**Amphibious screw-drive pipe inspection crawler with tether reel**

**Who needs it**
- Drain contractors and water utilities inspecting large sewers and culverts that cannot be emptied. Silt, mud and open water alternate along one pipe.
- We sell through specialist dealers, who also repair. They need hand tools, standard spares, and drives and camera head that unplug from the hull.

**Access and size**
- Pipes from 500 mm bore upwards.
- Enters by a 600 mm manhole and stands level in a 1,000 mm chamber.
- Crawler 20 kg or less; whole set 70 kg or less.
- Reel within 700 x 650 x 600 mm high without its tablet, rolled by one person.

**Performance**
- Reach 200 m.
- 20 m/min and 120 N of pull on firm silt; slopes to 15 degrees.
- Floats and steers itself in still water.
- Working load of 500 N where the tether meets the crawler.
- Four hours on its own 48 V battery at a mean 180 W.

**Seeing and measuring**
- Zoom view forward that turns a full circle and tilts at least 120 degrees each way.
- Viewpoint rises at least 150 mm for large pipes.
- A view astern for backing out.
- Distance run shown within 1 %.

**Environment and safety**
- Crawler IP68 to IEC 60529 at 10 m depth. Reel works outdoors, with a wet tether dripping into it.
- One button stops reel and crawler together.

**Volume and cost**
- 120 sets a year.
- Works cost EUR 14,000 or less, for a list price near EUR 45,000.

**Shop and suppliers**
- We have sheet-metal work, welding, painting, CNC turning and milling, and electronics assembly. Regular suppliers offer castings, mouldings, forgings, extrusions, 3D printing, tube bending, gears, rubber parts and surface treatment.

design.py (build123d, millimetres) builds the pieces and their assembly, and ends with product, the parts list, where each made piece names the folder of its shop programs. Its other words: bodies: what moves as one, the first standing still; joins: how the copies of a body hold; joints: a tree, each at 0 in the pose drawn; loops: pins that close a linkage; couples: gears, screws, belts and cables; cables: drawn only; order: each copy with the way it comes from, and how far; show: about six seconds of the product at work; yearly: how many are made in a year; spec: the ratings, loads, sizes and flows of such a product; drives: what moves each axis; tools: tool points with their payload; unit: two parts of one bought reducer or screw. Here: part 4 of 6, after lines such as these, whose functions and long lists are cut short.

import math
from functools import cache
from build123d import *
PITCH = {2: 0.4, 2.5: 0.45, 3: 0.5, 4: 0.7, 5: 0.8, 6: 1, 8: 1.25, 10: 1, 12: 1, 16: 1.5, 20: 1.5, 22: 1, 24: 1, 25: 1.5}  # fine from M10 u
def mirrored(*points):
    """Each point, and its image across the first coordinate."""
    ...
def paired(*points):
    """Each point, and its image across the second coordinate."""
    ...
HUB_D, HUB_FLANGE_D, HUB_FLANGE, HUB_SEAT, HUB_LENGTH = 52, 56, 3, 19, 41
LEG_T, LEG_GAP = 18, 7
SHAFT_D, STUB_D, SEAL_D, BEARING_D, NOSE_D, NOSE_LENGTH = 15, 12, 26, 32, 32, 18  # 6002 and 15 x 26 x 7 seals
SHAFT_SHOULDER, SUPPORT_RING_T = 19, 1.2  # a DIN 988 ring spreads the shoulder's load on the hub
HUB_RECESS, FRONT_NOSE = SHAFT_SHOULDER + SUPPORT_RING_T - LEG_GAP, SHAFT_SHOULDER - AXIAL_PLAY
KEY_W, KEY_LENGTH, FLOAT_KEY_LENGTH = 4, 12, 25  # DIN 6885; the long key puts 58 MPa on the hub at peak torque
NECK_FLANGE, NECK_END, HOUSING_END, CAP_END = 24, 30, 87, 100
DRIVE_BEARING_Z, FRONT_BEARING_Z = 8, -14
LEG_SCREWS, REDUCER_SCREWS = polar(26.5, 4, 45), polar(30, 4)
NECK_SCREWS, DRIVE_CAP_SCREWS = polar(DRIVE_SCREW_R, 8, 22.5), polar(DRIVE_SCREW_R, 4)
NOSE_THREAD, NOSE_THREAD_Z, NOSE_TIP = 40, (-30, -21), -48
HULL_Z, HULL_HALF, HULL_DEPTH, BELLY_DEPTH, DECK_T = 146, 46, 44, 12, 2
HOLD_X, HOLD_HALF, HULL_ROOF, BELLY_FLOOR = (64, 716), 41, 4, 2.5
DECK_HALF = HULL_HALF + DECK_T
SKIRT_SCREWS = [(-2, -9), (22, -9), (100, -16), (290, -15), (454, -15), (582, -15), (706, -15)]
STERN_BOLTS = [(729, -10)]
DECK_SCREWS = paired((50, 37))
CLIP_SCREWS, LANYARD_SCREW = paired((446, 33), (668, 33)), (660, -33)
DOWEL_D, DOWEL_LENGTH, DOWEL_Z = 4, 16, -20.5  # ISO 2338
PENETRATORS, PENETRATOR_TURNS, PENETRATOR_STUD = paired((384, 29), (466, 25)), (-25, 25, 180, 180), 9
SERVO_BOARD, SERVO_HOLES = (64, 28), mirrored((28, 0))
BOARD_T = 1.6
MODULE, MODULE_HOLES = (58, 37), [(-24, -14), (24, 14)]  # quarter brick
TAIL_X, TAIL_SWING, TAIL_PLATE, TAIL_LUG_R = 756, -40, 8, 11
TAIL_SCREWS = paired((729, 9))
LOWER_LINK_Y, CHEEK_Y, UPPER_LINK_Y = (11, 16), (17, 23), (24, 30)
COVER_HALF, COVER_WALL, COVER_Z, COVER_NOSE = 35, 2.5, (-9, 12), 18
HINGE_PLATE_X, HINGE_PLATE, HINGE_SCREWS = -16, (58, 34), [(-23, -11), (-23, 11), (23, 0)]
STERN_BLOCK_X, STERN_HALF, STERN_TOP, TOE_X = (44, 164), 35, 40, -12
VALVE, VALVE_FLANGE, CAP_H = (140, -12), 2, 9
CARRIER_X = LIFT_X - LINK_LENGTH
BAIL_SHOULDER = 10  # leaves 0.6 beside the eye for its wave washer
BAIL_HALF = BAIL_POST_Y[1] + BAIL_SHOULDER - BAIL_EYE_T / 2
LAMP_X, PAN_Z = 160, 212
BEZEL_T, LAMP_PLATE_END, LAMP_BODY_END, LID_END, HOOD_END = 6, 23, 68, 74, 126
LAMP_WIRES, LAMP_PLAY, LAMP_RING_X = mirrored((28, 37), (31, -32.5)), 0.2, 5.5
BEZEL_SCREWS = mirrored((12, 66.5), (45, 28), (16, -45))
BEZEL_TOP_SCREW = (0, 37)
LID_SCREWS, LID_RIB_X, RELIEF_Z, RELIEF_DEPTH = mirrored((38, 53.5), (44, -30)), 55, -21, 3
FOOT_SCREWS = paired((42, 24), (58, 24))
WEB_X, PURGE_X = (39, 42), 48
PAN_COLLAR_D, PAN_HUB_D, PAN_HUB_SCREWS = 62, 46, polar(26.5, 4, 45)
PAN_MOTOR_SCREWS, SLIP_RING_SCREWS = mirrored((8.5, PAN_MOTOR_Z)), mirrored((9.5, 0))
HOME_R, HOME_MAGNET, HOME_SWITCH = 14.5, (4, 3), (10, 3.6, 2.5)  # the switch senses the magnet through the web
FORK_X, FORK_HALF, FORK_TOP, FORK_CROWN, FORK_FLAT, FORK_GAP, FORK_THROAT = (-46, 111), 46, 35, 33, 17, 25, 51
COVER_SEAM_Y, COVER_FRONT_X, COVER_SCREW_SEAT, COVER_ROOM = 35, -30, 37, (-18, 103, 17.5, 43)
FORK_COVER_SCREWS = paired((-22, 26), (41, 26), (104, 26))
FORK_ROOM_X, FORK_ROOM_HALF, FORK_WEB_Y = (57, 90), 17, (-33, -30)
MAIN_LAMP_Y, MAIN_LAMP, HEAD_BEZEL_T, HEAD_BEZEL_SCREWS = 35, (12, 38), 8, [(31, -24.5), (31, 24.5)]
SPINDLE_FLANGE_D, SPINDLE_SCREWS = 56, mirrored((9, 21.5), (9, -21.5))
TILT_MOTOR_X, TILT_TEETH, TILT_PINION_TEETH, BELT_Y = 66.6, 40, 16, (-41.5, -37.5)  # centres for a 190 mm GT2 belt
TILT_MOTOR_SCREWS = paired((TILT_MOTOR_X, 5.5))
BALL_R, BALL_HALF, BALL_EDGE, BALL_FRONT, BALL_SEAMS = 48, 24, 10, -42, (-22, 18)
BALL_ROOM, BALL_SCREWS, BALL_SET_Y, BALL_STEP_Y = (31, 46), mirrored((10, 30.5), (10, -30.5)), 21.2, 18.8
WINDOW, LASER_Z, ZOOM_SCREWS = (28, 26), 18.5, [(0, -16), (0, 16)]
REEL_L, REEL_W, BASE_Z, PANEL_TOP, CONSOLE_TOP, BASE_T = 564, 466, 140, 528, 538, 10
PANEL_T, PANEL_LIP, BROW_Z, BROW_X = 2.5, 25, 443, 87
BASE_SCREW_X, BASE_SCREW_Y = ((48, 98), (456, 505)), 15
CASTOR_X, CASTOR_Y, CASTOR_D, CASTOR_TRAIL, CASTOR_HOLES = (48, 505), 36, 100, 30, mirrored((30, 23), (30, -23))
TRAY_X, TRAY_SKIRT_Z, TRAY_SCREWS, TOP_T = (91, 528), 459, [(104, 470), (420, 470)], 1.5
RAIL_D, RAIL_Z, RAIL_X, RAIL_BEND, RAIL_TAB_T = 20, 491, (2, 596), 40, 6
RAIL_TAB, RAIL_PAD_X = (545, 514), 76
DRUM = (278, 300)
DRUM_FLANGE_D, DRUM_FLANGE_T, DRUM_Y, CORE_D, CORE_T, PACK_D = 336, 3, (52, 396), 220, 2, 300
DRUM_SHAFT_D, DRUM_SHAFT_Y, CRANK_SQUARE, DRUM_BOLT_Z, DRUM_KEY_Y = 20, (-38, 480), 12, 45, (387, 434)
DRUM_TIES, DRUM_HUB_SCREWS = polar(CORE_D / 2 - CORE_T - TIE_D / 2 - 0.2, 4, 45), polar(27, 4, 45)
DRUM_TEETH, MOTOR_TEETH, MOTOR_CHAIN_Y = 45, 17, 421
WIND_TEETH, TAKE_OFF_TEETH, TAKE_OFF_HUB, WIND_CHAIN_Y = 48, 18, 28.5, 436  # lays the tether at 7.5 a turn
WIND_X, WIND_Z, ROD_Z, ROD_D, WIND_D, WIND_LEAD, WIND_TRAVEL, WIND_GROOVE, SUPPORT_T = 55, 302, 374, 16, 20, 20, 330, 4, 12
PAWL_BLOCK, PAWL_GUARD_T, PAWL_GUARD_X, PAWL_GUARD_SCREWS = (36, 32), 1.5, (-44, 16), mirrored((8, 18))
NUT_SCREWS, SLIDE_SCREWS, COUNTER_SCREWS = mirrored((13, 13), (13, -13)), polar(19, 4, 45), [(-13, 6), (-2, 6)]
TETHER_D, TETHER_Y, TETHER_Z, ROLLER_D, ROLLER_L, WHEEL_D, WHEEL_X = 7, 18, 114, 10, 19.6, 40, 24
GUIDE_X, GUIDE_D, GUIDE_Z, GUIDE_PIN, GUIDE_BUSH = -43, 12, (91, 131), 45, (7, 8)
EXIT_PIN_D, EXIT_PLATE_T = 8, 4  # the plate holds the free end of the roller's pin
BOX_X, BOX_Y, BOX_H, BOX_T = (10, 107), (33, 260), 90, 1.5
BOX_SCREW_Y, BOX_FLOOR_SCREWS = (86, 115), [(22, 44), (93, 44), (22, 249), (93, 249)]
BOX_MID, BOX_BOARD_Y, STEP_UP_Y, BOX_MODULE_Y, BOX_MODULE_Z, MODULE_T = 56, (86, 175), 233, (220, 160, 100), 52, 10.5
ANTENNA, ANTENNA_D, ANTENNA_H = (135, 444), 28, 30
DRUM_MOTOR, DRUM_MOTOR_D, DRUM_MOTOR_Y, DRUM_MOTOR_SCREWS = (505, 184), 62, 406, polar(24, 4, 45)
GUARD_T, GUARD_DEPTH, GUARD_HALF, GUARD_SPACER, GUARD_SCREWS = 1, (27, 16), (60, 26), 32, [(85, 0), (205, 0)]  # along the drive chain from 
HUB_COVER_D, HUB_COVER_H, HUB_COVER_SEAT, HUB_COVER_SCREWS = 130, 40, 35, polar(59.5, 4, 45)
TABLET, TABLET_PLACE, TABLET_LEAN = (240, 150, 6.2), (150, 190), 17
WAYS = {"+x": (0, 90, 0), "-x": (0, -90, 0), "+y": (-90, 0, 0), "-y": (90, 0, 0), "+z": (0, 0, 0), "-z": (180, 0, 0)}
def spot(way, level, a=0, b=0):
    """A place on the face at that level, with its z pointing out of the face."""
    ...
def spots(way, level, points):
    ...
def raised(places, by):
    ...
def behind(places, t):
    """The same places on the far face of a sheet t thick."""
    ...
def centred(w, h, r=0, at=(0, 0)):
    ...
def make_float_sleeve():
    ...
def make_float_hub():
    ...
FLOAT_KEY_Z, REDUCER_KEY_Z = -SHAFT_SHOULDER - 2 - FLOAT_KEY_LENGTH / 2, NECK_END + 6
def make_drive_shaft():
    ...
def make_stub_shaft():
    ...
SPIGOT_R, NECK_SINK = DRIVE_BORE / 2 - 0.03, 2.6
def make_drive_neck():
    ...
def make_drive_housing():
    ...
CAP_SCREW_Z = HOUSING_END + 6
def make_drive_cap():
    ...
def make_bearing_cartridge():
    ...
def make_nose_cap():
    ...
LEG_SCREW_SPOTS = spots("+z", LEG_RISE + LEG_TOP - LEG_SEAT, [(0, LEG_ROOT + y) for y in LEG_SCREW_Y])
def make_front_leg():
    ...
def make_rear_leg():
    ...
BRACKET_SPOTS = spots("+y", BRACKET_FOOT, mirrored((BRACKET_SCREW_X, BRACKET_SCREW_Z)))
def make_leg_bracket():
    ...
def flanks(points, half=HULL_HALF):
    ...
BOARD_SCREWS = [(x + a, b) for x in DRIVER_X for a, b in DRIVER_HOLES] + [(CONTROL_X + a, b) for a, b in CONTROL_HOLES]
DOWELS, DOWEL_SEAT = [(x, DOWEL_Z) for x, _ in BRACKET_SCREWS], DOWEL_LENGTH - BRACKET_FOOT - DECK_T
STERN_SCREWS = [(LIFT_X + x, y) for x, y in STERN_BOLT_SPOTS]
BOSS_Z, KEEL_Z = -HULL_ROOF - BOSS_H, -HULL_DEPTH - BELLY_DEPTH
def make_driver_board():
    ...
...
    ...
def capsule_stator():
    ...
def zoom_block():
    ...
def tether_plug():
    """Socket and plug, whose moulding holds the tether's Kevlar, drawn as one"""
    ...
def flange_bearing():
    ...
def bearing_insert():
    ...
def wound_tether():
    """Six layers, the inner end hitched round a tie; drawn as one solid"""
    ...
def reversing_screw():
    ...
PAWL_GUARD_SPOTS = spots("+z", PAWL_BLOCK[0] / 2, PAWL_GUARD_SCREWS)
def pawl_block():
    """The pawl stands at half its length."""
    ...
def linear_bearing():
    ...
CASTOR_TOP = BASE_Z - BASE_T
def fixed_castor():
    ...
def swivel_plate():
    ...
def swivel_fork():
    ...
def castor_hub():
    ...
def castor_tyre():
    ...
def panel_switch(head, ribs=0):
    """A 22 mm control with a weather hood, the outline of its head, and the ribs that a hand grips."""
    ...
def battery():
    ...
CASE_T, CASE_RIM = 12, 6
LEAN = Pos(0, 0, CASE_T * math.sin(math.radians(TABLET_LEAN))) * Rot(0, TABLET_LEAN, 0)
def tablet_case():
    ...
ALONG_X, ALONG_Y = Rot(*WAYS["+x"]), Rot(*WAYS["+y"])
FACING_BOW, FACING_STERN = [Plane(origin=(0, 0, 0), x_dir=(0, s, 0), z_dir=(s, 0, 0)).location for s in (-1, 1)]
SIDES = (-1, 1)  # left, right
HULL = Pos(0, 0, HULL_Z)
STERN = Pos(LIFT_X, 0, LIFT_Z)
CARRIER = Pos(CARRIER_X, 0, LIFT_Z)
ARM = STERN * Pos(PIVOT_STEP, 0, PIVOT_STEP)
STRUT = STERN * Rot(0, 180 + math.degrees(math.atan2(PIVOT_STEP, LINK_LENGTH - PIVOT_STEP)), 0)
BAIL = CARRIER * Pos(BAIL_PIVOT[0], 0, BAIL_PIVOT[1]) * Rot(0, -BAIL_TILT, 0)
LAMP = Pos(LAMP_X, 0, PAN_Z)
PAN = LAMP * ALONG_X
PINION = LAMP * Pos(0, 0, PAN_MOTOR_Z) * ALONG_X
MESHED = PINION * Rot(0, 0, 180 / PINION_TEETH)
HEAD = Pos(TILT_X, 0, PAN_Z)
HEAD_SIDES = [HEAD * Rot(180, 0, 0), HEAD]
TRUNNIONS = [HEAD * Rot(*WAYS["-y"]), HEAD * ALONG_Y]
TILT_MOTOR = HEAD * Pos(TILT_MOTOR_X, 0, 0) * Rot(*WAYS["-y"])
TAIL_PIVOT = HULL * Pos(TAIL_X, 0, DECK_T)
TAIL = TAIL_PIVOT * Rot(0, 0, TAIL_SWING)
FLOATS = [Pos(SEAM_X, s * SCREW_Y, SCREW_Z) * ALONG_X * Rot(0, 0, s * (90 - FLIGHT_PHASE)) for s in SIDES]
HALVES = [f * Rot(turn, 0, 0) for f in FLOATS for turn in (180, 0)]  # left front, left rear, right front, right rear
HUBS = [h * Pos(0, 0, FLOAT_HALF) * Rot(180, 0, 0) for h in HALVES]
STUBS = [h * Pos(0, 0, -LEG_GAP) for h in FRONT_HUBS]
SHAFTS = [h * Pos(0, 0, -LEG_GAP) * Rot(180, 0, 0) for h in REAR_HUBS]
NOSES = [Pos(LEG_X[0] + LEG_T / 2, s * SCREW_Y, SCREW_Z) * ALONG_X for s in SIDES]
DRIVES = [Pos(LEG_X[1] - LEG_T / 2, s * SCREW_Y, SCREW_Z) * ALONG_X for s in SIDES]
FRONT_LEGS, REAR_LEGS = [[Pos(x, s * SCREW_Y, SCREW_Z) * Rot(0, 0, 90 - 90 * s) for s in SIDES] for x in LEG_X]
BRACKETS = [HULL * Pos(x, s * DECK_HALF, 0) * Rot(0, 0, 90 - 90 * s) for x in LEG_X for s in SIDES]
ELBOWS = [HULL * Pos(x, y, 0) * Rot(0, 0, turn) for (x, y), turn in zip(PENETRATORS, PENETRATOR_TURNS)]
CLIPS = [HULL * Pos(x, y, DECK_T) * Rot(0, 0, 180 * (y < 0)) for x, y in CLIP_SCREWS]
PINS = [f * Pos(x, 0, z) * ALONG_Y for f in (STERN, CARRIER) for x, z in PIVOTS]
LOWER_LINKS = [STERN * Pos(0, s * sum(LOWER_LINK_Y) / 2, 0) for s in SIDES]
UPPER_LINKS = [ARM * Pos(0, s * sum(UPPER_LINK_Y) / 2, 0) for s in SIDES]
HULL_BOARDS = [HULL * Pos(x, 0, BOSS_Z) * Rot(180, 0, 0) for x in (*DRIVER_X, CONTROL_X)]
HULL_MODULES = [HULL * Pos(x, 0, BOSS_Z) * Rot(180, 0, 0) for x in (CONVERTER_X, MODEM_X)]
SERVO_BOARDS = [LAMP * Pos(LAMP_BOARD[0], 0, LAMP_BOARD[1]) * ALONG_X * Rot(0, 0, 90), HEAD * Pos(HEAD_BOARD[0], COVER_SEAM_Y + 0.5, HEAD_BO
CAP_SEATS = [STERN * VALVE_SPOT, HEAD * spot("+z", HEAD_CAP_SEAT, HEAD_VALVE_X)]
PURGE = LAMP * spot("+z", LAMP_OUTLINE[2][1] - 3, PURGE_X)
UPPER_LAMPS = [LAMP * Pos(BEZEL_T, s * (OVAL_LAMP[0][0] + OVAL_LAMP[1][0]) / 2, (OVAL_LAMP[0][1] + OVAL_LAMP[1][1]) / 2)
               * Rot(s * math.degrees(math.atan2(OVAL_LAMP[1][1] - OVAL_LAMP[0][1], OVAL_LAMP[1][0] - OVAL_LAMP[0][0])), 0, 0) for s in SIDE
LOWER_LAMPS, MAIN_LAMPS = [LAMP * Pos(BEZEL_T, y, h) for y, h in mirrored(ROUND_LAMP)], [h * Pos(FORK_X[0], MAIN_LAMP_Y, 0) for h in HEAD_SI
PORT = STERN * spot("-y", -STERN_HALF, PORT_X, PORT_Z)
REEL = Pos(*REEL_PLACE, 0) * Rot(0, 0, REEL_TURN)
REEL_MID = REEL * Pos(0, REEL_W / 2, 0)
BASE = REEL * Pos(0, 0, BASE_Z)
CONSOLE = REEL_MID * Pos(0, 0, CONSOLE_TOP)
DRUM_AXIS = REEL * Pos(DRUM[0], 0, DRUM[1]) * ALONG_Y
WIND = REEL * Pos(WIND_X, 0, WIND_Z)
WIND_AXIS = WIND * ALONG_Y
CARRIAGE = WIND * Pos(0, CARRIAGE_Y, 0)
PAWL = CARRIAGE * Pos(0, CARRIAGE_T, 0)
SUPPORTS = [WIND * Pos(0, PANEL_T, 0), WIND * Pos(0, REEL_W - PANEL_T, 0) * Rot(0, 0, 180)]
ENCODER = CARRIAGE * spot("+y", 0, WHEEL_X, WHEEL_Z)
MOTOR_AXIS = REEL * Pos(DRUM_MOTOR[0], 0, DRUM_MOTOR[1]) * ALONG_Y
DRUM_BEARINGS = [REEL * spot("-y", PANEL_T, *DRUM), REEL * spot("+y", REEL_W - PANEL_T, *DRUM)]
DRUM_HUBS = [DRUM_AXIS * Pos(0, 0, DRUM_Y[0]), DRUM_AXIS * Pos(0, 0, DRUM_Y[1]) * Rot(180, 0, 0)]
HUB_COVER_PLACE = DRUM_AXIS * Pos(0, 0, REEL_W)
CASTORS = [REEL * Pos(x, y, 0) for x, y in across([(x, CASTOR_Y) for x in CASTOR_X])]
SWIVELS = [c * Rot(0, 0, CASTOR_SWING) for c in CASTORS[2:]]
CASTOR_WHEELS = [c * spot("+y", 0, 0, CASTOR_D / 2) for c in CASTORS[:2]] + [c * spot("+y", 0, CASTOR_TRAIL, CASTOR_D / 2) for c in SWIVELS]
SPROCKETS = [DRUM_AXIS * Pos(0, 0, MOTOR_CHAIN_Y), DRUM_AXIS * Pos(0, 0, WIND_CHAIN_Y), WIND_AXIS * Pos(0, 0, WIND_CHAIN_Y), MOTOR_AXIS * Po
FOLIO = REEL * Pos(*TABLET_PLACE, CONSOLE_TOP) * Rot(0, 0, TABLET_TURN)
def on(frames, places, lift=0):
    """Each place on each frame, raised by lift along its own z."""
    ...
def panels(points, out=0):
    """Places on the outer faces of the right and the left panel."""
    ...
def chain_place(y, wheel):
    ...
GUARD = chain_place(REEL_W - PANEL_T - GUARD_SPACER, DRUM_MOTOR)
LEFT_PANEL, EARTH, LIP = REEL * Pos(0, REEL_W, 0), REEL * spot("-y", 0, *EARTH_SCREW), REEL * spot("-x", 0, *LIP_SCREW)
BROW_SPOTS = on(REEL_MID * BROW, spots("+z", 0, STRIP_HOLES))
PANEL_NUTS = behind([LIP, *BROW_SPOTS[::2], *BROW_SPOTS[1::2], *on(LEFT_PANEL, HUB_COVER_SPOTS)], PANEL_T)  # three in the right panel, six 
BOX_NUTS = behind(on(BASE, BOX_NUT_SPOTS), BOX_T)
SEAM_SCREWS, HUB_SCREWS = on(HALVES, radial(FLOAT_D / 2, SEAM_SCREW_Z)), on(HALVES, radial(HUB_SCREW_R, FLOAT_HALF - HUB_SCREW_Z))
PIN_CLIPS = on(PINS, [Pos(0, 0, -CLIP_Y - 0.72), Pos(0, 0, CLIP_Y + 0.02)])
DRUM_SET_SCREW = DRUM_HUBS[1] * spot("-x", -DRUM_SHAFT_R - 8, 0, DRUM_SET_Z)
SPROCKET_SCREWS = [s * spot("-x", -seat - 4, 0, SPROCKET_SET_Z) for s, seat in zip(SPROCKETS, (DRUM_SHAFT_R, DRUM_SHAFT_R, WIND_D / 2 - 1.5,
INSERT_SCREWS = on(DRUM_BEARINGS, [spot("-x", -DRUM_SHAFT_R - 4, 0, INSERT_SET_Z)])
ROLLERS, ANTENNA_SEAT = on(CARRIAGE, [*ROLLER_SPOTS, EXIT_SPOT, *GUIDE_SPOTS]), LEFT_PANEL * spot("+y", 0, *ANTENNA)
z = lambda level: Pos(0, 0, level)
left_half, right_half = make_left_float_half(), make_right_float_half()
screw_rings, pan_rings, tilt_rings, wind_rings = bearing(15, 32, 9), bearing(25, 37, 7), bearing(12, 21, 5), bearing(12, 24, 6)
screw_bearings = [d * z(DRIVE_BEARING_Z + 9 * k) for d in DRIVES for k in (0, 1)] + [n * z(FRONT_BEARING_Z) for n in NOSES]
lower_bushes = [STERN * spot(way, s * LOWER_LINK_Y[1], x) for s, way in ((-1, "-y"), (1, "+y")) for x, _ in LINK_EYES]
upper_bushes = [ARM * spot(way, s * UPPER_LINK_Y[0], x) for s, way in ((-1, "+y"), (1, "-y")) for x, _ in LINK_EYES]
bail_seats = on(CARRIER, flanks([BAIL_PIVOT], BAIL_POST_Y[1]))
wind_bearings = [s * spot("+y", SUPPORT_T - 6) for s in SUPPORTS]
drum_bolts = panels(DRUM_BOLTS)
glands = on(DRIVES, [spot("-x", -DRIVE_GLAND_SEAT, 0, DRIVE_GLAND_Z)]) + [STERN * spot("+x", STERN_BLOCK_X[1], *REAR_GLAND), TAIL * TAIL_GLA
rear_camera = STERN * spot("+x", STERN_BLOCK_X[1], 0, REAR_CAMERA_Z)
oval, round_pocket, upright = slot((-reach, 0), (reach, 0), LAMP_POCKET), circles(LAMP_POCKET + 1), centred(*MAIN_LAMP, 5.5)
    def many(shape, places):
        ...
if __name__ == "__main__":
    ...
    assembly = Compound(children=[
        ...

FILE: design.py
        *many(button_screw(3, 6), on(HULL, flanks(SKIRT_SCREWS, DECK_HALF))),  # Skirt screw
        *many(cap_screw(5, 10), on(HULL, flanks(STERN_BOLTS, DECK_HALF))),  # Stern bolt
        *many(cap_screw(4, 8), on(HULL, spots("+z", DECK_T, DECK_SCREWS))),  # Deck screw
        *many(elbow(), ELBOWS),  # Penetrator
        *many(nut(10, 13, 3), on(HULL, spots("-z", -HULL_ROOF, PENETRATORS))),  # Penetrator nut
        *many(p_clip(), CLIPS),  # Cable clip
        *many(cap_screw(3, 8), on(CLIPS, [z(2)])),  # Clip screw
        HULL * spot("+z", DECK_T, *LANYARD_SCREW) * cap_screw(3, 8),  # Lanyard screw-1
        *many(make_driver_board(), HULL_BOARDS[:2] + [BASE * BOX_BOARDS[1]]),  # Driver board
        *many(make_control_board(), HULL_BOARDS[2:] + [BASE * BOX_BOARDS[0]]),  # Control board
        *many(make_servo_board(), SERVO_BOARDS),  # Servo board
        *many(cap_screw(3, 6), on(HULL, spots("-z", BOSS_Z, BOARD_SCREWS), BOARD_T) + on(BASE, spots("+z", 8, BOX_POSTS), BOARD_T)),  # Board screw
        HULL_MODULES[0] * module(),  # Step-down converter-1
        HULL_MODULES[1] * module(),  # Crawler modem-1
        *many(cap_screw(3, 16), on(HULL_MODULES, spots("+z", MODULE_T, MODULE_HOLES))),  # Module screw
        *many(lathed([(0, 0), (DOWEL_D / 2, 0, -0.4), (DOWEL_D / 2, DOWEL_LENGTH, -0.4), (0, DOWEL_LENGTH)]), on(HULL, flanks(DOWELS), -DOWEL_SEAT)),  # Bracket dowel
        *many(make_leg_bracket(), BRACKETS),  # Leg bracket
        *many(cap_screw(5, 16), on(BRACKETS, BRACKET_SPOTS)),  # Bracket screw
        *many(make_front_leg(), FRONT_LEGS),  # Front leg
        *many(make_rear_leg(), REAR_LEGS),  # Rear leg
        *many(cap_screw(5, 16), on(FRONT_LEGS + REAR_LEGS, LEG_SCREW_SPOTS)),  # Leg screw
        *many(left_half, HALVES[:2]),  # Left float half
        *many(right_half, HALVES[2:]),  # Right float half
        *many(make_float_sleeve(), FLOATS),  # Float sleeve
        *many(sunk_screw(3, 6), SEAM_SCREWS),  # Seam screw
        *many(make_float_hub(), HUBS),  # Float hub
        *many(cap_screw(4, 16), HUB_SCREWS),  # Hub screw
        *many(ring(5.3, 15, 0, 1.2), on(HUBS, [z(HUB_LENGTH)])),  # Shaft washer
        *many(cap_screw(5, 10), on(HUBS, [z(HUB_LENGTH + 1.2)])),  # Shaft screw
        *many(make_stub_shaft(), STUBS),  # Stub shaft
        *many(make_drive_shaft(), SHAFTS),  # Drive shaft
        *many(ring(STUB_D, 18, HUB_RECESS - SUPPORT_RING_T, HUB_RECESS), HUBS),  # Support ring
        *many(key(KEY_W, FLOAT_KEY_LENGTH), on(SHAFTS, [Pos(STUB_D / 2 - 2.5, 0, FLOAT_KEY_Z)])),  # Float key
        *many(key(KEY_W, KEY_LENGTH), on(SHAFTS, [Pos(STUB_D / 2 - 2.5, 0, REDUCER_KEY_Z)])),  # Shaft key
        *many(circlip(14.3, 20, 1), on(SHAFTS, [z(DRIVE_BEARING_Z - 1)]) + on(STUBS, [z(FRONT_BEARING_Z + 9)])),  # Shaft circlip
        *many(screw_rings[0], screw_bearings),  # Screw bearing inner
        *many(screw_rings[1], screw_bearings),  # Screw bearing outer
        *many(lip_seal(SHAFT_D, SEAL_D, 7), on(DRIVES, [z(-11), z(-18)]) + on(NOSES, [z(FRONT_NOSE - 14), z(FRONT_NOSE - 7)])),  # Shaft seal
        *many(make_bearing_cartridge(), NOSES),  # Bearing cartridge
        *many(o_ring(37.5, 1.5), on(NOSES, [z(NOSE_THREAD_Z[1] + 1)])),  # Nose O-ring
        *many(make_nose_cap(), NOSES),  # Nose cap
        *many(make_drive_neck(), DRIVES),  # Drive neck
        *many(button_screw(4, 25), on(DRIVES, spots("-z", 0, LEG_SCREWS))),  # Neck screw
        *many(reducer_case(), DRIVES),  # Reducer case
        *many(reducer_carrier(), SHAFTS),  # Reducer output
        *many(screw_stator(), DRIVES),  # Screw stator
        *many(screw_rotor(), DRIVES),  # Screw rotor
        *many(cap_screw(3, 8), on(DRIVES, spots("+z", NECK_END + 4, REDUCER_SCREWS))),  # Reducer screw
        *many(o_ring(65.5, 1.5), on(DRIVES, [z(NECK_FLANGE + 2.5), z(HOUSING_END - 2.5)])),  # Housing O-ring
        *many(make_drive_housing(), DRIVES),  # Drive housing
        *many(cap_screw(2.5, 10), on(DRIVES, spots("-z", LEG_T + NECK_SINK, NECK_SCREWS))),  # Housing screw
        *many(make_drive_cap(), DRIVES),  # Drive cap
        *many(cap_screw(3, 12), on(DRIVES, spots("+z", CAP_SCREW_Z, DRIVE_CAP_SCREWS))),  # Drive cap screw
        *many(gland(10, 13, 14, 6, 14, 6.4), glands),  # Cable gland
        *many(o_ring(10, 1), raised(glands + ELBOWS + on(STERN, REAR_LAMP_SPOTS), 0.37)),  # Stud O-ring
        TAIL_PIVOT * make_tail_bracket(),  # Tail bracket-1
        *many(cap_screw(4, 16), on(HULL, spots("+z", DECK_T + TAIL_PLATE, TAIL_SCREWS))),  # Tail screw
        TAIL * make_tail_body(),  # Tail body-1
        TAIL * z(-0.2) * shoulder_screw(8, TAIL_LUG_TOP + 0.2, 6, 9, 13, 5),  # Tail pivot-1
        TAIL * PLUG_SEAT * tether_plug(),  # Tether plug-1
        TAIL * PLUG_SEAT * z(0.4) * o_ring(20.5, 1.5),  # Plug O-ring-1
        TAIL * TEST_PORT * ring(4.2, 7, 0, 1),  # Test port seal-1
        TAIL * TEST_PORT * z(1) * cap_screw(4, 6),  # Test port screw-1
        STERN * make_stern_block(),  # Stern block-1
        STERN * z(FOOT_Z) * Rot(180, 0, 0) * cord_seal(stern_seal_path(), 2),  # Stern seal-1
        *many(cap_screw(4, 12), on(HULL, spots("-z", -HULL_ROOF, STERN_SCREWS))),  # Stern screw
        *many(cap_screw(3, 16), on(STERN, TOE_SPOTS)),  # Toe screw
        STERN * SOCKET_SPOT * domed(12, 6, 17, 14, 6),  # Socket cap-1
        PORT * make_port_cover(),  # Port cover-1
        STERN * spot("-y", -STERN_HALF) * cord_seal(port_seal_path(), 1.5),  # Port seal-1
        *many(button_screw(3, 8), on(STERN, PORT_SPOTS, 3)),  # Port screw
        *many(fill_valve(), CAP_SEATS),  # Fill valve
        *many(o_ring(12, 1.5), raised(CAP_SEATS, 0.56)),  # Valve O-ring
        CAP_SEATS[0] * z(VALVE_FLANGE) * make_stern_cap(),  # Stern cap-1
        rear_camera * bulkhead_optic(16, 22, 22, 6),  # Rear camera-1
        rear_camera * z(0.56) * o_ring(16, 1.5),  # Camera O-ring-1
        *many(bulkhead_optic(10, 13.4, 8, 4), on(STERN, REAR_LAMP_SPOTS)),  # Rear lamp
        *many(make_lower_link(), LOWER_LINKS),  # Lower link
        *many(make_upper_link(), UPPER_LINKS),  # Upper link
        *many(link_bush(), lower_bushes + upper_bushes + on(STRUT, flanks([(STRUT_LENGTH, 0)], LOWER_LINK_Y[1]))),  # Link bush
        *many(make_lift_pin(), PINS),  # Lift pin
        *many(e_clip(), PIN_CLIPS),  # Pin clip
        PINS[2] * make_lift_spacer(),  # Lift spacer-1
        STRUT * strut_case(),  # Strut case-1
        STRUT * strut_rod(),  # Strut rod-1
        ARM * make_arm_cover(),  # Arm cover-1
        *many(cap_screw(3, 8), on(ARM, spots("+z", COVER_Z[1], ARM_COVER_SCREWS))),  # Arm screw
        ARM * Pos(HINGE_PLATE_X, 0, COVER_Z[1]) * make_wear_plate(),  # Wear plate-1
        *many(button_screw(2.5, 4), on(ARM, HINGE_SPOTS, 1)),  # Plate screw
        CARRIER * make_carrier(),  # Carrier-1
        *many(sunk_screw(4, 20), on(CARRIER, spots("-z", DECK_Z, [(LAMP_X + x - CARRIER_X, y) for x, y in FOOT_SCREWS]))),  # Carrier screw
        BAIL * make_bail(),  # Bail-1
        *many(make_bail_eye(), [BAIL * Pos(0, s * BAIL_HALF, 0) for s in SIDES]),  # Bail eye
        *many(ring(8.4, 16, 0, 0.5), bail_seats),  # Bail spring
        *many(shoulder_screw(8, BAIL_SHOULDER, 6, 9, 13, 5), bail_seats),  # Bail pivot
        LAMP * make_lamp_bezel(),  # Lamp bezel-1
        LAMP * make_lamp_plate(),  # Lamp plate-1
        LAMP * make_lamp_housing(),  # Lamp housing-1
        LAMP * make_lamp_lid(),  # Lamp lid-1
        *many(cord_seal(lamp_seal_path(), 1.5), [LAMP * Pos(LAMP_PLATE_END, 0, 0) * FACING_BOW, LAMP * Pos(LAMP_BODY_END, 0, 0) * FACING_STERN]),  # Lamp seal
        *many(lamp_module(oval, mirrored((10, 0)) + [(0, 0)], 10), UPPER_LAMPS),  # Upper lamp
        *many(lamp_ring(oval), UPPER_LAMPS),  # Upper lamp seal
        *many(lamp_module(round_pocket, [(0, 0)], 14), LOWER_LAMPS),  # Lower lamp
        *many(o_ring(18.5, 1.5), on(LOWER_LAMPS, [spot("+x", LAMP_RING_X)])),  # Lower lamp seal
        *many(cap_screw(3, 25), on(LAMP, spots("-x", 3.2, BEZEL_SCREWS))),  # Bezel screw
        LAMP * spot("-x", 0, *BEZEL_TOP_SCREW) * button_screw(3, 10),  # Bezel top screw-1
        *many(cap_screw(3, 12), on(LAMP, spots("+x", LID_END, LID_SCREWS))),  # Lid screw
        PURGE * ring(5.3, 9.5, 0, 0.8),  # Purge seal-1
        PURGE * z(0.8) * button_screw(5, 8),  # Purge screw-1
        PAN * make_pan_hub(),  # Pan hub-1
        PAN * z(12) * o_ring(43.5, 1.5),  # Hub O-ring-1
        *many(cap_screw(3, 12), on(PAN, spots("-z", PAN_COLLAR_X + 5, PAN_HUB_SCREWS))),  # Pan hub screw
        PAN * z(PAN_COLLAR_X) * lip_seal(28, 38, 7),  # Pan seal-1
        *many(pan_rings[0], on(PAN, [z(PAN_BEARING_X), z(PAN_BEARING_END - 7)])),  # Pan bearing inner
        *many(pan_rings[1], on(PAN, [z(PAN_BEARING_X), z(PAN_BEARING_END - 7)])),  # Pan bearing outer
        PAN * z(PAN_BEARING_X + 7) * ring(33, 37, 0, PAN_SHIM),  # Pan shim-1
        PAN * z(PAN_BEARING_END) * circlip(*PAN_CLIP),  # Pan circlip-1
        PAN * make_pan_spindle(),  # Pan spindle-1
        PAN * make_pan_nut(),  # Pan nut-1
        *many(sunk_screw(3, 10), on(HEAD, spots("+x", FORK_X[1], SPINDLE_SCREWS))),  # Spindle screw
        HEAD * spot("+x", FORK_X[1] - 4.4) * o_ring(20.5, 1.5),  # Spindle O-ring-1
        PAN * make_pan_wheel(),  # Pan wheel-1
        PAN * WHEEL_SCREW_SPOT * cap_screw(4, 10),  # Wheel set screw-1
        PAN * MAGNET_SPOT * Pos(0, 0, -HOME_MAGNET[1]) * lathed([(0, 0), (HOME_MAGNET[0] / 2, 0, -0.15), (HOME_MAGNET[0] / 2, HOME_MAGNET[1], -0.15), (0, HOME_MAGNET[1])]),  # Home magnet-1
        LAMP * slab("x", WEB_X[1], WEB_X[1] + HOME_SWITCH[2], centred(*HOME_SWITCH[:2], 0.5, (0, HOME_R))),  # Home switch-1
        MESHED * make_pan_pinion(),  # Pan pinion-1
        MESHED * PINION_SET_SPOT * z(-0.5) * set_screw(3, 5),  # Pinion set screw-1
        PINION * z(WEB_X[1]) * Rot(180, 0, 0) * gearmotor(25, 62, 4, [(0, y) for y, _ in PAN_MOTOR_SCREWS], 3, 5),  # Pan motor-1
        MESHED * z(WEB_X[1]) * Rot(180, 0, 0) * output_shaft(4, 25, 0.5),  # Pan motor shaft-1
        *many(sunk_screw(3, 6), on(LAMP, spots("-x", WEB_X[0], PAN_MOTOR_SCREWS))),  # Pan motor screw
        PAN * z(WEB_X[1]) * capsule_stator(),  # Slip ring stator-1
        PAN * z(WEB_X[1]) * lathed([(0, -30), (2, -30), (2, -19.95), (3, -19.95), (3, -0.05), (0, -0.05)]),  # Slip ring rotor-1
        *many(cap_screw(2.5, 5), on(LAMP, spots("+x", WEB_X[1] + 2, SLIP_RING_SCREWS))),  # Slip ring screw
        *many(cap_screw(2.5, 6), on(SERVO_BOARDS, spots("+z", BOARD_T, SERVO_HOLES))),  # Servo board screw
        *many(ring(2.7, 6, 0, 0.5), on(HEAD, HEAD_BOARD_SPOTS)),  # Board washer
        HEAD * make_fork(),  # Fork-1
        HEAD * TILT_STOP_SPOT * cap_screw(2.5, 5),  # Tilt stop screw-1
        *many(make_fork_cover(), HEAD_SIDES),  # Fork cover
        *many(cord_seal(cover_seal_path(), 1.5), on(HEAD_SIDES, [spot("+y", COVER_SEAM_Y)])),  # Cover seal
        *many(cap_screw(2.5, 8), on(HEAD_SIDES, spots("+y", COVER_SCREW_SEAT, FORK_COVER_SCREWS))),  # Cover screw
        *many(lamp_module(upright, paired((0, 4.3), (0, 12.9)), 8), MAIN_LAMPS),  # Main lamp
        *many(lamp_ring(upright), MAIN_LAMPS),  # Main lamp seal
        *many(make_head_bezel(), HEAD_SIDES),  # Head bezel
        *many(cap_screw(2.5, 8), on(HEAD_SIDES, spots("-x", FORK_X[0] - HEAD_BEZEL_T + 4, HEAD_BEZEL_SCREWS))),  # Head bezel screw
        CAP_SEATS[1] * z(VALVE_FLANGE) * make_head_cap(),  # Head cap-1
        *many(lip_seal(12, 18, 3), on(TRUNNIONS, [z(COVER_SEAM_Y - 8.5)])),  # Tilt seal
        *many(tilt_rings[0], on(TRUNNIONS, [z(COVER_SEAM_Y - 5)])),  # Tilt bearing inner
        *many(tilt_rings[1], on(TRUNNIONS, [z(COVER_SEAM_Y - 5)])),  # Tilt bearing outer
        TRUNNIONS[0] * make_drive_trunnion(),  # Drive trunnion-1
        TRUNNIONS[1] * make_cable_trunnion(),  # Cable trunnion-1

        *many(o_ring(8.5, 1), on(TRUNNIONS, [z(TRUNNION_RING)])),  # Trunnion O-ring
        *many(set_screw(3, 8), on(HEAD, spots("-x", -TRUNNION_FLAT - 8, mirrored((BALL_SET_Y, 0))))),  # Trunnion screw
        TRUNNIONS[0] * pulley(TILT_TEETH, 8, 0.5, COVER_SEAM_Y + 1.5, TRUNNION_END, 0),  # Tilt pulley-1
        TILT_MOTOR * pulley(TILT_PINION_TEETH, 3, 0.5, COVER_SEAM_Y - 1.5, TRUNNION_END),  # Motor pulley-1
        HEAD * slab("y", *BELT_Y, belt_loop(TILT_TEETH / math.pi, TILT_PINION_TEETH / math.pi, TILT_MOTOR_X, 1) - belt_loop(TILT_TEETH / math.pi, TILT_PINION_TEETH / math.pi, TILT_MOTOR_X, 0)),  # Tilt belt-1
        TILT_MOTOR * z(-FORK_WEB_Y[1]) * gearmotor(16, 52, 3, [(0, h) for _, h in TILT_MOTOR_SCREWS], 2, 4),  # Tilt motor-1
        TILT_MOTOR * z(-FORK_WEB_Y[1]) * output_shaft(3, 12, 0.5),  # Tilt motor shaft-1
        *many(sunk_screw(2, 6), on(HEAD, spots("-y", FORK_WEB_Y[0], TILT_MOTOR_SCREWS))),  # Tilt motor screw
        HEAD * make_tilt_body(),  # Tilt body-1
        HEAD * CROWN_SPOT * button_screw(3, 6),  # Crown screw-1
        HEAD * make_tilt_front(),  # Tilt front-1
        HEAD * make_tilt_back(),  # Tilt back-1
        *many(cord_seal(ball_seal_path(), 1.5), [HEAD * Pos(BALL_SEAMS[0], 0, 0) * FACING_BOW, HEAD * Pos(BALL_SEAMS[1], 0, 0) * FACING_STERN]),  # Ball seal
        *many(cap_screw(2.5, 12), on(HEAD, spots("-x", BALL_SEAMS[0], BALL_SCREWS) + spots("+x", BALL_SEAMS[1], BALL_SCREWS), 6)),  # Ball screw
        HEAD * zoom_block(),  # Zoom camera-1
        *many(cap_screw(2, 8), on(HEAD, spots("+x", BALL_SEAMS[1], ZOOM_SCREWS))),  # Zoom screw
        HEAD * slab("x", BALL_FRONT + 0.5, BALL_FRONT + 3.5, centred(WINDOW[0] - 1, WINDOW[1] - 1, 3)),  # Window-1
        *many(lathed([(0, -12), (2.98, -12), (2.98, 0), (1.5, 0), (1.5, -0.6), (0, -0.6)]), on(HEAD, spots("-x", BALL_FRONT, paired((0, LASER_Z))))),  # Laser
        REEL * make_right_panel(),  # Right panel-1
        LEFT_PANEL * make_left_panel(),  # Left panel-1
        *many(clinch_nut(4), PANEL_NUTS),  # Panel nut
        *many(clinch_nut(6), behind(panels([RAIL_TAB]), PANEL_T)),  # Tab nut
        BASE * make_front_base(),  # Front base-1
        BASE * make_rear_base(),  # Rear base-1
        *many(button_screw(6, 12), on(BASE, spots("+z", PANEL_T, across([(x, BASE_SCREW_Y) for pair in BASE_SCREW_X for x in pair])))),  # Base screw
        EARTH * button_screw(5, 10),  # Earth screw-1
        behind([EARTH], PANEL_T)[0] * nut(5, 8, 4.7),  # Earth nut-1
        LIP * cap_screw(4, 6),  # Lip screw-1
        *many(fixed_castor(), CASTORS[:2]),  # Fixed castor
        *many(swivel_plate(), CASTORS[2:]),  # Swivel plate
        *many(swivel_fork(), SWIVELS),  # Swivel fork
        *many(castor_hub(), CASTOR_WHEELS[:2]),  # Fixed hub
        *many(castor_tyre(), CASTOR_WHEELS[:2]),  # Fixed tyre
        *many(castor_hub(), CASTOR_WHEELS[2:]),  # Swivel hub
        *many(castor_tyre(), CASTOR_WHEELS[2:]),  # Swivel tyre
        *many(button_screw(6, 12), on(CASTORS, spots("-z", CASTOR_TOP - 3, CASTOR_HOLES))),  # Castor screw
        REEL_MID * z(TRAY_Z) * make_top_tray(),  # Top tray-1
        CONSOLE * make_console(),  # Console-1
        *many(clinch_nut(5), behind(panels(TRAY_SCREWS), PANEL_T + TOP_T)),  # Tray nut
        *many(button_screw(5, 8), panels(TRAY_SCREWS)),  # Tray screw
        CONSOLE * SWITCH_SPOTS[0] * panel_switch([(9, 4), (9, 14), (19, 14), (19, 28, 6), (0, 28)], 18),  # Stop button-1
        CONSOLE * SWITCH_SPOTS[1] * panel_switch([(8, 4), (7, 20, -1), (0, 20)]),  # Speed knob-1
        CONSOLE * SWITCH_SPOTS[2] * panel_switch([(9, 4), (9, 11, 2), (0, 11)]),  # Power button-1
        *many(nut(22, 26, 4), on(CONSOLE, SWITCH_SPOTS, -TOP_T - 4)),  # Switch nut
        REEL_MID * BROW * make_front_strip(),  # Front strip-1
        *many(button_screw(4, 6), raised(BROW_SPOTS, TOP_T)),  # Strip screw
        *many(make_rail_half(), [REEL_MID * Pos(x, 0, RAIL_Z) * Rot(0, 0, turn) for x, turn in zip(RAIL_X, (0, 180))]),  # Rail half
        *many(make_rail_tab(), [REEL * spot("-y", y, *RAIL_TAB) for y in (0, REEL_W + RAIL_TAB_T)]),  # Rail tab
        *many(make_rail_pad(), panels([(RAIL_PAD_X, RAIL_Z)])),  # Rail pad
        *many(button_screw(6, 12), panels([RAIL_TAB], RAIL_TAB_T)),  # Tab screw
        *many(button_screw(5, 8), behind(panels([(RAIL_PAD_X, RAIL_Z)]), PANEL_T)),  # Pad screw
        DRUM_AXIS * make_drum_shaft(),  # Drum shaft-1
        *many(make_drum_hub(), DRUM_HUBS),  # Drum hub
        DRUM_AXIS * Pos(DRUM_SHAFT_D / 2 - 3.5, 0, DRUM_KEY_Y[0]) * key(6, DRUM_KEYS[0]),  # Hub key-1
        DRUM_AXIS * Pos(DRUM_SHAFT_D / 2 - 3.5, 0, DRUM_KEY_Y[1]) * key(6, DRUM_KEYS[1]),  # Sprocket key-1
        DRUM_SET_SCREW * set_screw(6, 8),  # Drum set screw-1
        *many(make_drum_flange(), on(DRUM_AXIS, [z(DRUM_Y[0] - DRUM_FLANGE_T), z(DRUM_Y[1])])),  # Drum flange
        *many(button_screw(5, 10), on(DRUM_HUBS, spots("-z", -DRUM_FLANGE_T, DRUM_HUB_SCREWS))),  # Flange screw
        DRUM_AXIS * Pos(*FLANGE_PORT, DRUM_Y[1]) * grommet(DRUM_FLANGE_T),  # Drum grommet-1
        REEL * spot("+y", REEL_W - PANEL_T, *HUB_CABLE_HOLE) * grommet(PANEL_T),  # Panel grommet-1
        *many(make_drum_tie(), on(DRUM_AXIS, spots("+z", DRUM_Y[0], DRUM_TIES))),  # Drum tie
        *many(button_screw(6, 16), on(DRUM_HUBS, spots("-z", -DRUM_FLANGE_T, DRUM_TIES))),  # Tie screw
        DRUM_AXIS * z(DRUM_Y[0]) * make_drum_core(),  # Drum core-1
        DRUM_AXIS * z(DRUM_Y[0]) * wound_tether(),  # Wound tether-1
        *many(flange_bearing(), DRUM_BEARINGS),  # Drum bearing housing
        *many(bearing_insert(), DRUM_BEARINGS),  # Drum bearing insert
        *many(hex_bolt(8, 25, 13, 5.3), behind(drum_bolts, PANEL_T + 14)),  # Bearing bolt
        *many(nut(8, 13, 6.4, 16), drum_bolts),  # Dome nut
        SPROCKETS[0] * sprocket(DRUM_TEETH, DRUM_SHAFT_D, 36, DRUM_KEYWAY),  # Drum sprocket-1
        SPROCKETS[1] * sprocket(TAKE_OFF_TEETH, DRUM_SHAFT_D, TAKE_OFF_HUB, DRUM_KEYWAY),  # Take-off sprocket-1
        SPROCKETS[2] * sprocket(WIND_TEETH, WIND_D, 36, flat=1.5),  # Wind sprocket-1
        SPROCKETS[3] * sprocket(MOTOR_TEETH, 12, 26, flat=1.5),  # Motor sprocket-1
        *many(set_screw(4, 4), SPROCKET_SCREWS + INSERT_SCREWS),  # Hub set screw
        chain_place(MOTOR_CHAIN_Y, DRUM_MOTOR) * chain(DRUM_TEETH, MOTOR_TEETH, DRIVE_CENTRES),  # Drive chain-1
        GUARD * make_chain_guard(),  # Chain guard-1
        *many(clinch_nut(4), behind(on(GUARD, spots("+z", 0, GUARD_SCREWS)), GUARD_T)),  # Guard nut
        *many(ring(4.3, 8, 0, GUARD_SPACER), on(GUARD, spots("+z", 0, GUARD_SCREWS))),  # Guard spacer
        *many(cap_screw(4, 40), on(LEFT_PANEL, GUARD_SPOTS)),  # Guard screw
        chain_place(WIND_CHAIN_Y, (WIND_X, WIND_Z)) * chain(TAKE_OFF_TEETH, WIND_TEETH, math.dist(DRUM, (WIND_X, WIND_Z))),  # Wind chain-1
        REEL * Pos(DRUM_MOTOR[0], DRUM_MOTOR_Y, DRUM_MOTOR[1]) * make_motor_bracket(),  # Motor bracket-1
        MOTOR_AXIS * z(DRUM_MOTOR_Y) * gearmotor(DRUM_MOTOR_D, 150, 12, DRUM_MOTOR_SCREWS, 5, 10),  # Drum motor-1
        MOTOR_AXIS * z(DRUM_MOTOR_Y) * output_shaft(12, 27, 1.5),  # Drum motor shaft-1
        *many(cap_screw(5, 12), on(MOTOR_AXIS, spots("+z", DRUM_MOTOR_Y + 4, DRUM_MOTOR_SCREWS)) + on(BASE, spots("+z", 4, MOTOR_FOOT_SPOTS) + spots("+z", 3, BATTERY_SCREWS))),  # Reel screw
        BASE * battery(),  # Battery-1
        HUB_COVER_PLACE * make_hub_cover(),  # Hub cover-1
        *many(cap_screw(4, 40), on(HUB_COVER_PLACE, spots("+z", HUB_COVER_SEAT, HUB_COVER_SCREWS))),  # Hub cover screw
        HUB_COVER_PLACE * reel_ring_stator(),  # Drum ring stator-1
        HUB_COVER_PLACE * reel_ring_rotor(),  # Drum ring rotor-1
        *many(button_screw(3, 10), on(HUB_COVER_PLACE, spots("+z", HUB_COVER_H, REEL_RING_SCREWS))),  # Drum ring screw
        *many(make_end_support(), SUPPORTS),  # End support
        *many(button_screw(5, 12), panels(SUPPORT_SPOTS)),  # Support screw
        *many(wind_rings[0], wind_bearings),  # Wind bearing inner
        *many(wind_rings[1], wind_bearings),  # Wind bearing outer
        WIND_AXIS * reversing_screw(),  # Reversing screw-1
        WIND * z(ROD_RISE) * ALONG_Y * lathed([(0, PANEL_T + SUPPORT_T - ROD_SEAT), (ROD_D / 2, PANEL_T + SUPPORT_T - ROD_SEAT, -0.8), (ROD_D / 2, REEL_W - PANEL_T - SUPPORT_T + ROD_SEAT, -0.8), (0, REEL_W - PANEL_T - SUPPORT_T + ROD_SEAT)]),  # Guide rod-1
        CARRIAGE * make_carriage(),  # Carriage-1
        PAWL * pawl_block(),  # Pawl block-1
        PAWL * z(PAWL_BLOCK[0] / 2) * make_pawl_guard(),  # Pawl guard-1
        *many(cap_screw(3, 6), on(PAWL, PAWL_GUARD_SPOTS, PAWL_GUARD_T)),  # Pawl guard screw
        *many(cap_screw(4, 20), on(CARRIAGE, spots("-y", 0, NUT_SCREWS))),  # Pawl screw
        CARRIAGE * z(ROD_RISE) * linear_bearing(),  # Linear bearing-1
        *many(cap_screw(4, 12), on(CARRIAGE * z(ROD_RISE), spots("-y", -6, SLIDE_SCREWS)) + on(CARRIAGE, spots("+z", COUNTER_FLOOR, COUNTER_SCREWS))),  # Carriage screw
        CARRIAGE * make_counter_frame(),  # Counter frame-1
        *many(make_roller(), raised(ROLLERS[:2], 0.2)),  # Roller
        *many(shoulder_screw(5, 20, 4, 6, 9, 3.5), ROLLERS[:2]),  # Roller pin
        ROLLERS[2] * z(0.2) * make_exit_roller(),  # Exit roller-1
        ROLLERS[2] * z(-COUNTER_CHEEK) * lathed([(0, 0), (EXIT_PIN_D / 2, 0, -0.8), (EXIT_PIN_D / 2, EXIT_SEAT + EXIT_PLATE_T, -0.8), (0, EXIT_SEAT + EXIT_PLATE_T)]),  # Exit pin-1
        CARRIAGE * make_exit_plate(),  # Exit plate-1
        *many(cap_screw(2.5, 10), on(CARRIAGE, EXIT_PLATE_SPOTS, EXIT_PLATE_T)),  # Exit screw
        *many(make_guide_roller(), raised(ROLLERS[3:], 0.2)),  # Guide roller
        *many(ring(5.04, GUIDE_BUSH[0] + 0.06, 0, GUIDE_BUSH[1]), on(ROLLERS[3:], [z(0.2), z(0.2 + GUIDE_L - GUIDE_BUSH[1])])),  # Roller bush
        *many(shoulder_screw(5, GUIDE_PIN, 4, 6, 9, 3.5), ROLLERS[3:]),  # Guide pin
        ENCODER * encoder_case(),  # Encoder-1
        ENCODER * output_shaft(6, TETHER_Y + 14, 0.5),  # Encoder shaft-1
        *many(sunk_screw(3, 12), on(CARRIAGE, ENCODER_SPOTS)),  # Encoder screw
        ENCODER * z(TETHER_Y) * make_measuring_wheel(),  # Measuring wheel-1
        ENCODER * spot("-x", -7.5, 0, TETHER_Y + 10) * set_screw(4, 5),  # Counter set screw-1
        BASE * make_box_tray(),  # Box tray-1
        BASE * make_box_cover(),  # Box cover-1
        BASE * box_seal(),  # Box seal-1
        *many(button_screw(4, 8), on(BASE, spots("+z", BOX_T, BOX_FLOOR_SCREWS))),  # Box floor screw
        *many(cap_screw(3, 6), on(BASE, [*spots("-x", BOX_X[0], BOX_SCREWS), BOX_EARTH_SPOT])),  # Box screw
        *many(clinch_nut(3), BOX_NUTS),  # Box nut
        *many(ring(3, 4.2, 0, 8), on(BASE, spots("+z", 0, BOX_POSTS))),  # Standoff
        BASE * STEP_UP * module(),  # Step-up converter-1
        *many(cap_screw(3, 20), on(BASE * STEP_UP, spots("+z", MODULE_T, MODULE_HOLES))),  # Converter screw
        BASE * BOX_MODULES[0] * module(),  # Contactor-1
        BASE * BOX_MODULES[1] * module(),  # Reel modem-1
        BASE * BOX_MODULES[2] * module(),  # Insulation monitor-1
        *many(cap_screw(3, 14), on(BASE, BOX_MODULE_SPOTS, MODULE_T)),  # Box module screw
        BASE * BOX_GLAND_SPOT * gland(20, 24, 24, 8, 16, 9.4),  # Box gland-1
        BASE * BOX_GLAND_SPOT * z(-BOX_T - 4) * nut(20, 24, 4),  # Gland nut-1
        BASE * LOOM_GLAND_SPOT * gland(25, 30, 30, 8, 18, 17),  # Loom gland-1
        BASE * LOOM_GLAND_SPOT * z(-BOX_T - 4) * nut(25, 30, 4),  # Loom nut-1
        ANTENNA_SEAT * domed(16, 9, ANTENNA_D, ANTENNA_H, 8),  # Antenna-1
        behind([ANTENNA_SEAT], PANEL_T)[0] * nut(16, 20, 4),  # Antenna nut-1
        FOLIO * tablet_case(),  # Tablet case-1
        FOLIO * LEAN * slab("x", 1.5, 1.5 + TABLET[2], centred(*TABLET[:2], 6, (0, TABLET[1] / 2 + CASE_RIM))),  # Tablet-1
    ])


# ---------------------------------------------------------------- parts list
ALU, SHEET_ALU, STAINLESS, SHEET_STEEL = "aluminium 6061-T6", "aluminium 5052-H32", "stainless steel 316", "steel DC01"
SHAFT_STEEL = "stainless steel 420"  # the seals' tracks are induction hardened to 50 HRC and plunge ground
SILVER, BLACK, RED, COAL = "anodised aluminium", "black anodised", "#b3122a paint", "black paint"


def made(material, finish, *names):
    return {n: {"folder": n.lower().replace(" ", "_"), "material": material, "finish": finish} for n in names}


def standard(size, *names):
    return {n: {"bought": size, "material": "stainless steel A4", "finish": "stainless steel"} for n in names}


def unit(title, material, finish, grams, *threads):
    return {"bought": title, "material": material, "finish": finish, "grams": grams, **({"threads": [t for group in threads for t in group]} if threads else {})}


def seal(title, grams):
    return unit(title, "nitrile rubber NBR 70", "black rubber", grams)


def rings(number, name, **more):
    return {f"{name} bearing {r}": {"bought": f"BEARING {number}", "finish": "steel", **more} for r in ("inner", "outer")}


def xyz(place):
    return [round(v, 3) for v in place.position]


def axis(place, way="+z"):
    return [round(v, 6) for v in (place * Rot(*WAYS[way]) * Pos(0, 0, 1)).position - place.position]


def thread(places, m, depth, male=False, pitch=None):
    return [{"male": male, "d": m, "pitch": pitch or PITCH[m], "from": xyz(p), "to": xyz(p * Pos(0, 0, -depth))} for p in places]


def set_hole(hub, seat, z=SPROCKET_SET_Z):
    return thread([spot("-x", -hub / 2, 0, z)], 4, (hub - seat) / 2)


def stud(m, length):
    return thread([Pos()], m, length, male=True)


SCREW_MOTOR = "brushless gear motor 48 V 150 W, Hall sensors, 25:1 planetary reducer"
STRUT_UNIT = "sealed linear actuator 24 V 12 W, 600 N, 40 mm, self-locking lead screw that holds 1200 N, potentiometer"
PAN_MOTOR = "gear motor 25 mm 24 V 4 W, 0.45 N m, 18 rpm, with encoder and slip clutch"
TILT_GEARMOTOR = "gear motor 16 mm 24 V 2 W, 0.2 N m, 17 rpm, with encoder"
DRUM_GEARMOTOR = "brushless gear motor 48 V 150 W, 8.5 N m, 106 rpm, with 48 V brake and release clutch"
PAN_RING, DRUM_RING = "capsule slip ring 12.5 mm, 12 ways, 2 A, four of them for 100 Mbit Ethernet", "slip ring 22 mm, 6 ways, 240 V 5 A, with drive tab"
LEVEL_WIND, COUNTER = "self-reversing lead screw 20 x 20 with pawl block", "absolute encoder 38 mm, 24 V, CAN"
HANDSET = "cordless Wi-Fi tablet with its built-in 3.8 V battery, in a folio case"
FIXED_CASTOR, SWIVEL_CASTOR, FLANGE_UNIT = "fixed castor 100 mm, 90 kg", "swivel castor 100 mm, 90 kg, with foot brake", "flanged ball bearing unit 20 mm, two bolts"

PIECES = {
    **made("PC-ABS", "black plastic", "Left float half", "Right float half"),
    **made(ALU, SILVER, "Hull", "Belly pan", "Leg bracket", "Front leg", "Rear leg", "Float sleeve", "Bearing cartridge", "Tail bracket", "Tail body", "Stern block", "Stern cap", "Head cap", "Carrier", "Lower link",
           "Upper link", "Lamp bezel", "Lamp plate", "Lamp housing", "Lamp lid", "Fork", "Fork cover", "Head bezel", "Tilt body", "Tilt front", "Tilt back", "Drum hub", "Counter frame", "Measuring wheel", "Guide roller", "Pan nut", "Exit plate"),
    **made(ALU, "aluminium", "Drum tie", "Drum core"),
    **made(ALU, BLACK, "Float hub", "Drive neck", "Drive housing", "Drive cap", "Port cover", "Arm cover", "Bail eye", "Pan hub", "Hub cover", "End support", "Carriage"),
    **made(SHEET_ALU, COAL, "Front base", "Rear base"),
    **made(SHEET_ALU, SILVER, "Deck", "Wear plate"),
    **made(SHEET_ALU, BLACK, "Drum flange"),
    **made(SHAFT_STEEL, "stainless steel", "Drive shaft", "Stub shaft"),
    **made(STAINLESS, "stainless steel", "Lift pin", "Pan spindle", "Pan pinion", "Drive trunnion", "Cable trunnion"),
    **made("stainless steel 304", "polished stainless steel", "Bail", "Rail half", "Rail tab", "Rail pad"),  # the bail, which carries the crawler, is cold-drawn rod
    **made("stainless steel 304", "stainless steel", "Pawl guard"),
    **made("acetal (POM)", "black plastic", "Nose cap", "Lift spacer", "Pan wheel", "Roller", "Exit roller"),
    **made("steel C45", "blackened steel", "Drum shaft"),
    **made(SHEET_STEEL, RED, "Right panel", "Left panel"),
    **made(SHEET_STEEL, COAL, "Top tray", "Console", "Front strip", "Motor bracket", "Chain guard", "Box tray", "Box cover"),
    **made("FR4", "green plastic", "Driver board", "Control board", "Servo board"),
    **standard("ISO4762 M2x8", "Zoom screw"),
    **standard("ISO4762 M2.5x5", "Slip ring screw", "Tilt stop screw"),
    **standard("ISO4762 M2.5x6", "Servo board screw"),
    **standard("ISO4762 M2.5x8", "Cover screw", "Head bezel screw"),
    **standard("ISO4762 M2.5x10", "Housing screw", "Exit screw"),
    **standard("ISO4762 M2.5x12", "Ball screw"),
    **standard("ISO4762 M3x6", "Board screw", "Box screw", "Pawl guard screw"),
    **standard("ISO4762 M3x8", "Clip screw", "Lanyard screw", "Reducer screw", "Arm screw"),
    **standard("ISO4762 M3x12", "Drive cap screw", "Lid screw", "Pan hub screw"),
    **standard("ISO4762 M3x14", "Box module screw"),
    **standard("ISO4762 M3x16", "Module screw", "Toe screw"),
    **standard("ISO4762 M3x20", "Converter screw"),
    **standard("ISO4762 M3x25", "Bezel screw"),
    **standard("ISO4762 M4x6", "Lip screw", "Test port screw"),  # they close a spare fixing point, and the hole for leak-testing the tail
    **standard("ISO4762 M4x8", "Deck screw"),
    **standard("ISO4762 M4x10", "Wheel set screw"),
    **standard("ISO4762 M4x12", "Stern screw", "Carriage screw"),
    **standard("ISO4762 M4x16", "Hub screw", "Tail screw"),
    **standard("ISO4762 M4x20", "Pawl screw"),
    **standard("ISO4762 M4x40", "Hub cover screw", "Guard screw"),
    **standard("ISO4762 M5x10", "Stern bolt", "Shaft screw"),
    **standard("ISO4762 M5x12", "Reel screw"),
    **standard("ISO4762 M5x16", "Bracket screw", "Leg screw"),
    **standard("ISO7380 M2.5x4", "Plate screw"),
    **standard("ISO7380 M3x6", "Skirt screw", "Crown screw"),
    **standard("ISO7380 M3x8", "Port screw"),
    **standard("ISO7380 M3x10", "Drum ring screw", "Bezel top screw"),
    **standard("ISO7380 M3x20", "Belly screw"),
    **standard("ISO7380 M4x6", "Strip screw"),
    **standard("ISO7380 M4x8", "Box floor screw"),
    **standard("ISO7380 M4x25", "Neck screw"),
    **standard("ISO7380 M5x8", "Purge screw", "Tray screw", "Pad screw"),
    **standard("ISO7380 M5x10", "Flange screw", "Earth screw"),
    **standard("ISO7380 M5x12", "Support screw"),
    **standard("ISO7380 M6x12", "Base screw", "Castor screw", "Tab screw"),
    **standard("ISO7380 M6x16", "Tie screw"),
    **standard("ISO10642 M2x6", "Tilt motor screw"),
    **standard("ISO10642 M3x6", "Pan motor screw", "Seam screw"),
    **standard("ISO10642 M3x10", "Spindle screw"),
    **standard("ISO10642 M3x12", "Encoder screw"),
    **standard("ISO10642 M4x20", "Carrier screw"),
    **standard("ISO4026 M3x5", "Pinion set screw"),
    **standard("ISO4026 M3x8", "Trunnion screw"),
    **standard("ISO4026 M4x4", "Hub set screw"),
    **standard("ISO4026 M4x5", "Counter set screw"),
    **standard("ISO4026 M6x8", "Drum set screw"),
    **standard("ISO4017 M8x25", "Bearing bolt"),
    **standard("ISO2338 4x16", "Bracket dowel"),
    **standard("ISO2338 8x32", "Exit pin"),
    **standard("DIN1587 M8", "Dome nut"),
    **standard("DIN137 M8", "Bail spring"),
    **standard("DIN6799 6", "Pin clip"),
    **standard("ISO7089 M2.5", "Board washer"),
    **standard("ISO4032 M5", "Earth nut"),  # on a ring terminal and a toothed washer that bites through the paint
    **standard("CLINCH M3", "Box nut"),
    **standard("CLINCH M4", "Panel nut", "Guard nut"),
    **standard("CLINCH M5", "Tray nut"),
    **standard("CLINCH M6", "Tab nut"),
    **standard("STANDOFF M3x8", "Standoff"),
    **rings(6002, "Screw", material=SHAFT_STEEL), **rings(6805, "Pan"), **rings(6801, "Tilt"), **rings(6901, "Wind"),
    **{name: {"bought": f"ORING {size}", "material": "nitrile rubber NBR 70"} for name, size in (
        ("Housing O-ring", "65.5x1.5"), ("Hub O-ring", "43.5x1.5"), ("Nose O-ring", "37.5x1.5"), ("Spindle O-ring", "20.5x1.5"), ("Plug O-ring", "20.5x1.5"),
        ("Lower lamp seal", "18.5x1.5"), ("Camera O-ring", "16x1.5"), ("Valve O-ring", "12x1.5"), ("Stud O-ring", "10x1"), ("Trunnion O-ring", "8.5x1"))},
    "Home magnet": {"bought": "MAGNET 4x3", "finish": "nickel"},
    "Drum grommet": seal("push-in cable grommet for a 12 mm hole in 3 mm sheet", 0.8),
    "Panel grommet": seal("push-in cable grommet for a 12 mm hole in 2.5 mm sheet", 0.8),
    "Belly seal": seal("spliced O-ring, 2 mm cord, 1490 long", 6),
    "Stern seal": seal("O-ring 106 x 2", 1.3),
    "Port seal": seal("O-ring 25 x 1.5", 0.2),
    "Lamp seal": seal("O-ring 98 x 1.5", 0.7),
    "Cover seal": seal("O-ring 101 x 1.5", 0.7),
    "Upper lamp seal": seal("O-ring 30 x 1.5", 0.2),
    "Main lamp seal": seal("O-ring 26 x 1.5", 0.2),
    "Ball seal": seal("O-ring 48 x 1.5", 0.4),
    "Box seal": unit("self-adhesive closed-cell EPDM foam tape 6 x 3", "foam", "black rubber", 1.5),
    "Shaft seal": seal("rotary shaft lip seal 15 x 26 x 7", 4),  # in pairs, with grease between them
    "Pan seal": seal("rotary shaft lip seal 28 x 38 x 7", 6),
    "Tilt seal": seal("rotary shaft lip seal 12 x 18 x 3", 1),
    "Fill valve": unit("gas filling valve M12 x 1 with Schrader core and M8 x 1 port", STAINLESS, "stainless steel", 6, stud(12, 6), thread([Pos(0, 0, VALVE_FLANGE)], 8, 7.5, pitch=1)),
    "Guard spacer": unit("spacer tube 8 x 4.3 x 32", ALU, "aluminium", 3),
    "Test port seal": unit("bonded seal washer M4", STAINLESS, "stainless steel", 0.15),
    "Purge seal": unit("bonded seal washer M5", STAINLESS, "stainless steel", 0.25),
    "Shaft washer": unit("wide washer ISO 7093 M5", STAINLESS, "stainless steel", 1.4),
    "Support ring": unit("hardened support ring DIN 988 12 x 18 x 1.2", SHAFT_STEEL, "stainless steel", 1.3),
    "Pan shim": unit("shim ring 33 x 37 x 0.2", STAINLESS, "stainless steel", 0.35),
    "Float key": unit("parallel key DIN 6885 4 x 4 x 25", STAINLESS, "stainless steel", 3),
    "Shaft key": unit("parallel key DIN 6885 4 x 4 x 12", STAINLESS, "stainless steel", 1.4),
    "Hub key": unit("parallel key DIN 6885 6 x 6 x 16", "steel C45", "steel", 4),
    "Sprocket key": unit("parallel key DIN 6885 6 x 6 x 25", "steel C45", "steel", 7),
    "Shaft circlip": {**unit("circlip DIN 471 15 x 1", "stainless spring steel 301", "stainless steel", 0.7), "flexible": True},
    "Pan circlip": {**unit("spiral retaining ring without lugs, for a 37 mm bore with the DIN 472 groove 39 x 1.6", "spring steel", "steel", 4), "flexible": True},
    "Link bush": unit("flanged polymer bush 8 x 10 x 5", "POM", "grey plastic", 0.3),
    "Roller bush": unit("polymer bush 5 x 7 x 8", "POM", "grey plastic", 0.2),
    "Tail pivot": unit("shoulder screw 8 x 16, thread M6 x 9", STAINLESS, "stainless steel", 14, stud(6, 9)),
    "Bail pivot": unit("shoulder screw 8 x 10, thread M6 x 9", STAINLESS, "stainless steel", 10, stud(6, 9)),
    "Roller pin": unit("shoulder screw 5 x 20, thread M4 x 6", STAINLESS, "stainless steel", 5, stud(4, 6)),
    "Guide pin": unit("shoulder screw 5 x 45, thread M4 x 6", STAINLESS, "stainless steel", 9, stud(4, 6)),
    "Penetrator": unit("underwater bulkhead connector M10 x 1 with keyed right-angle plug, 8 ways, 5 A, IP68", STAINLESS, "stainless steel", 20, stud(10, PENETRATOR_STUD)),
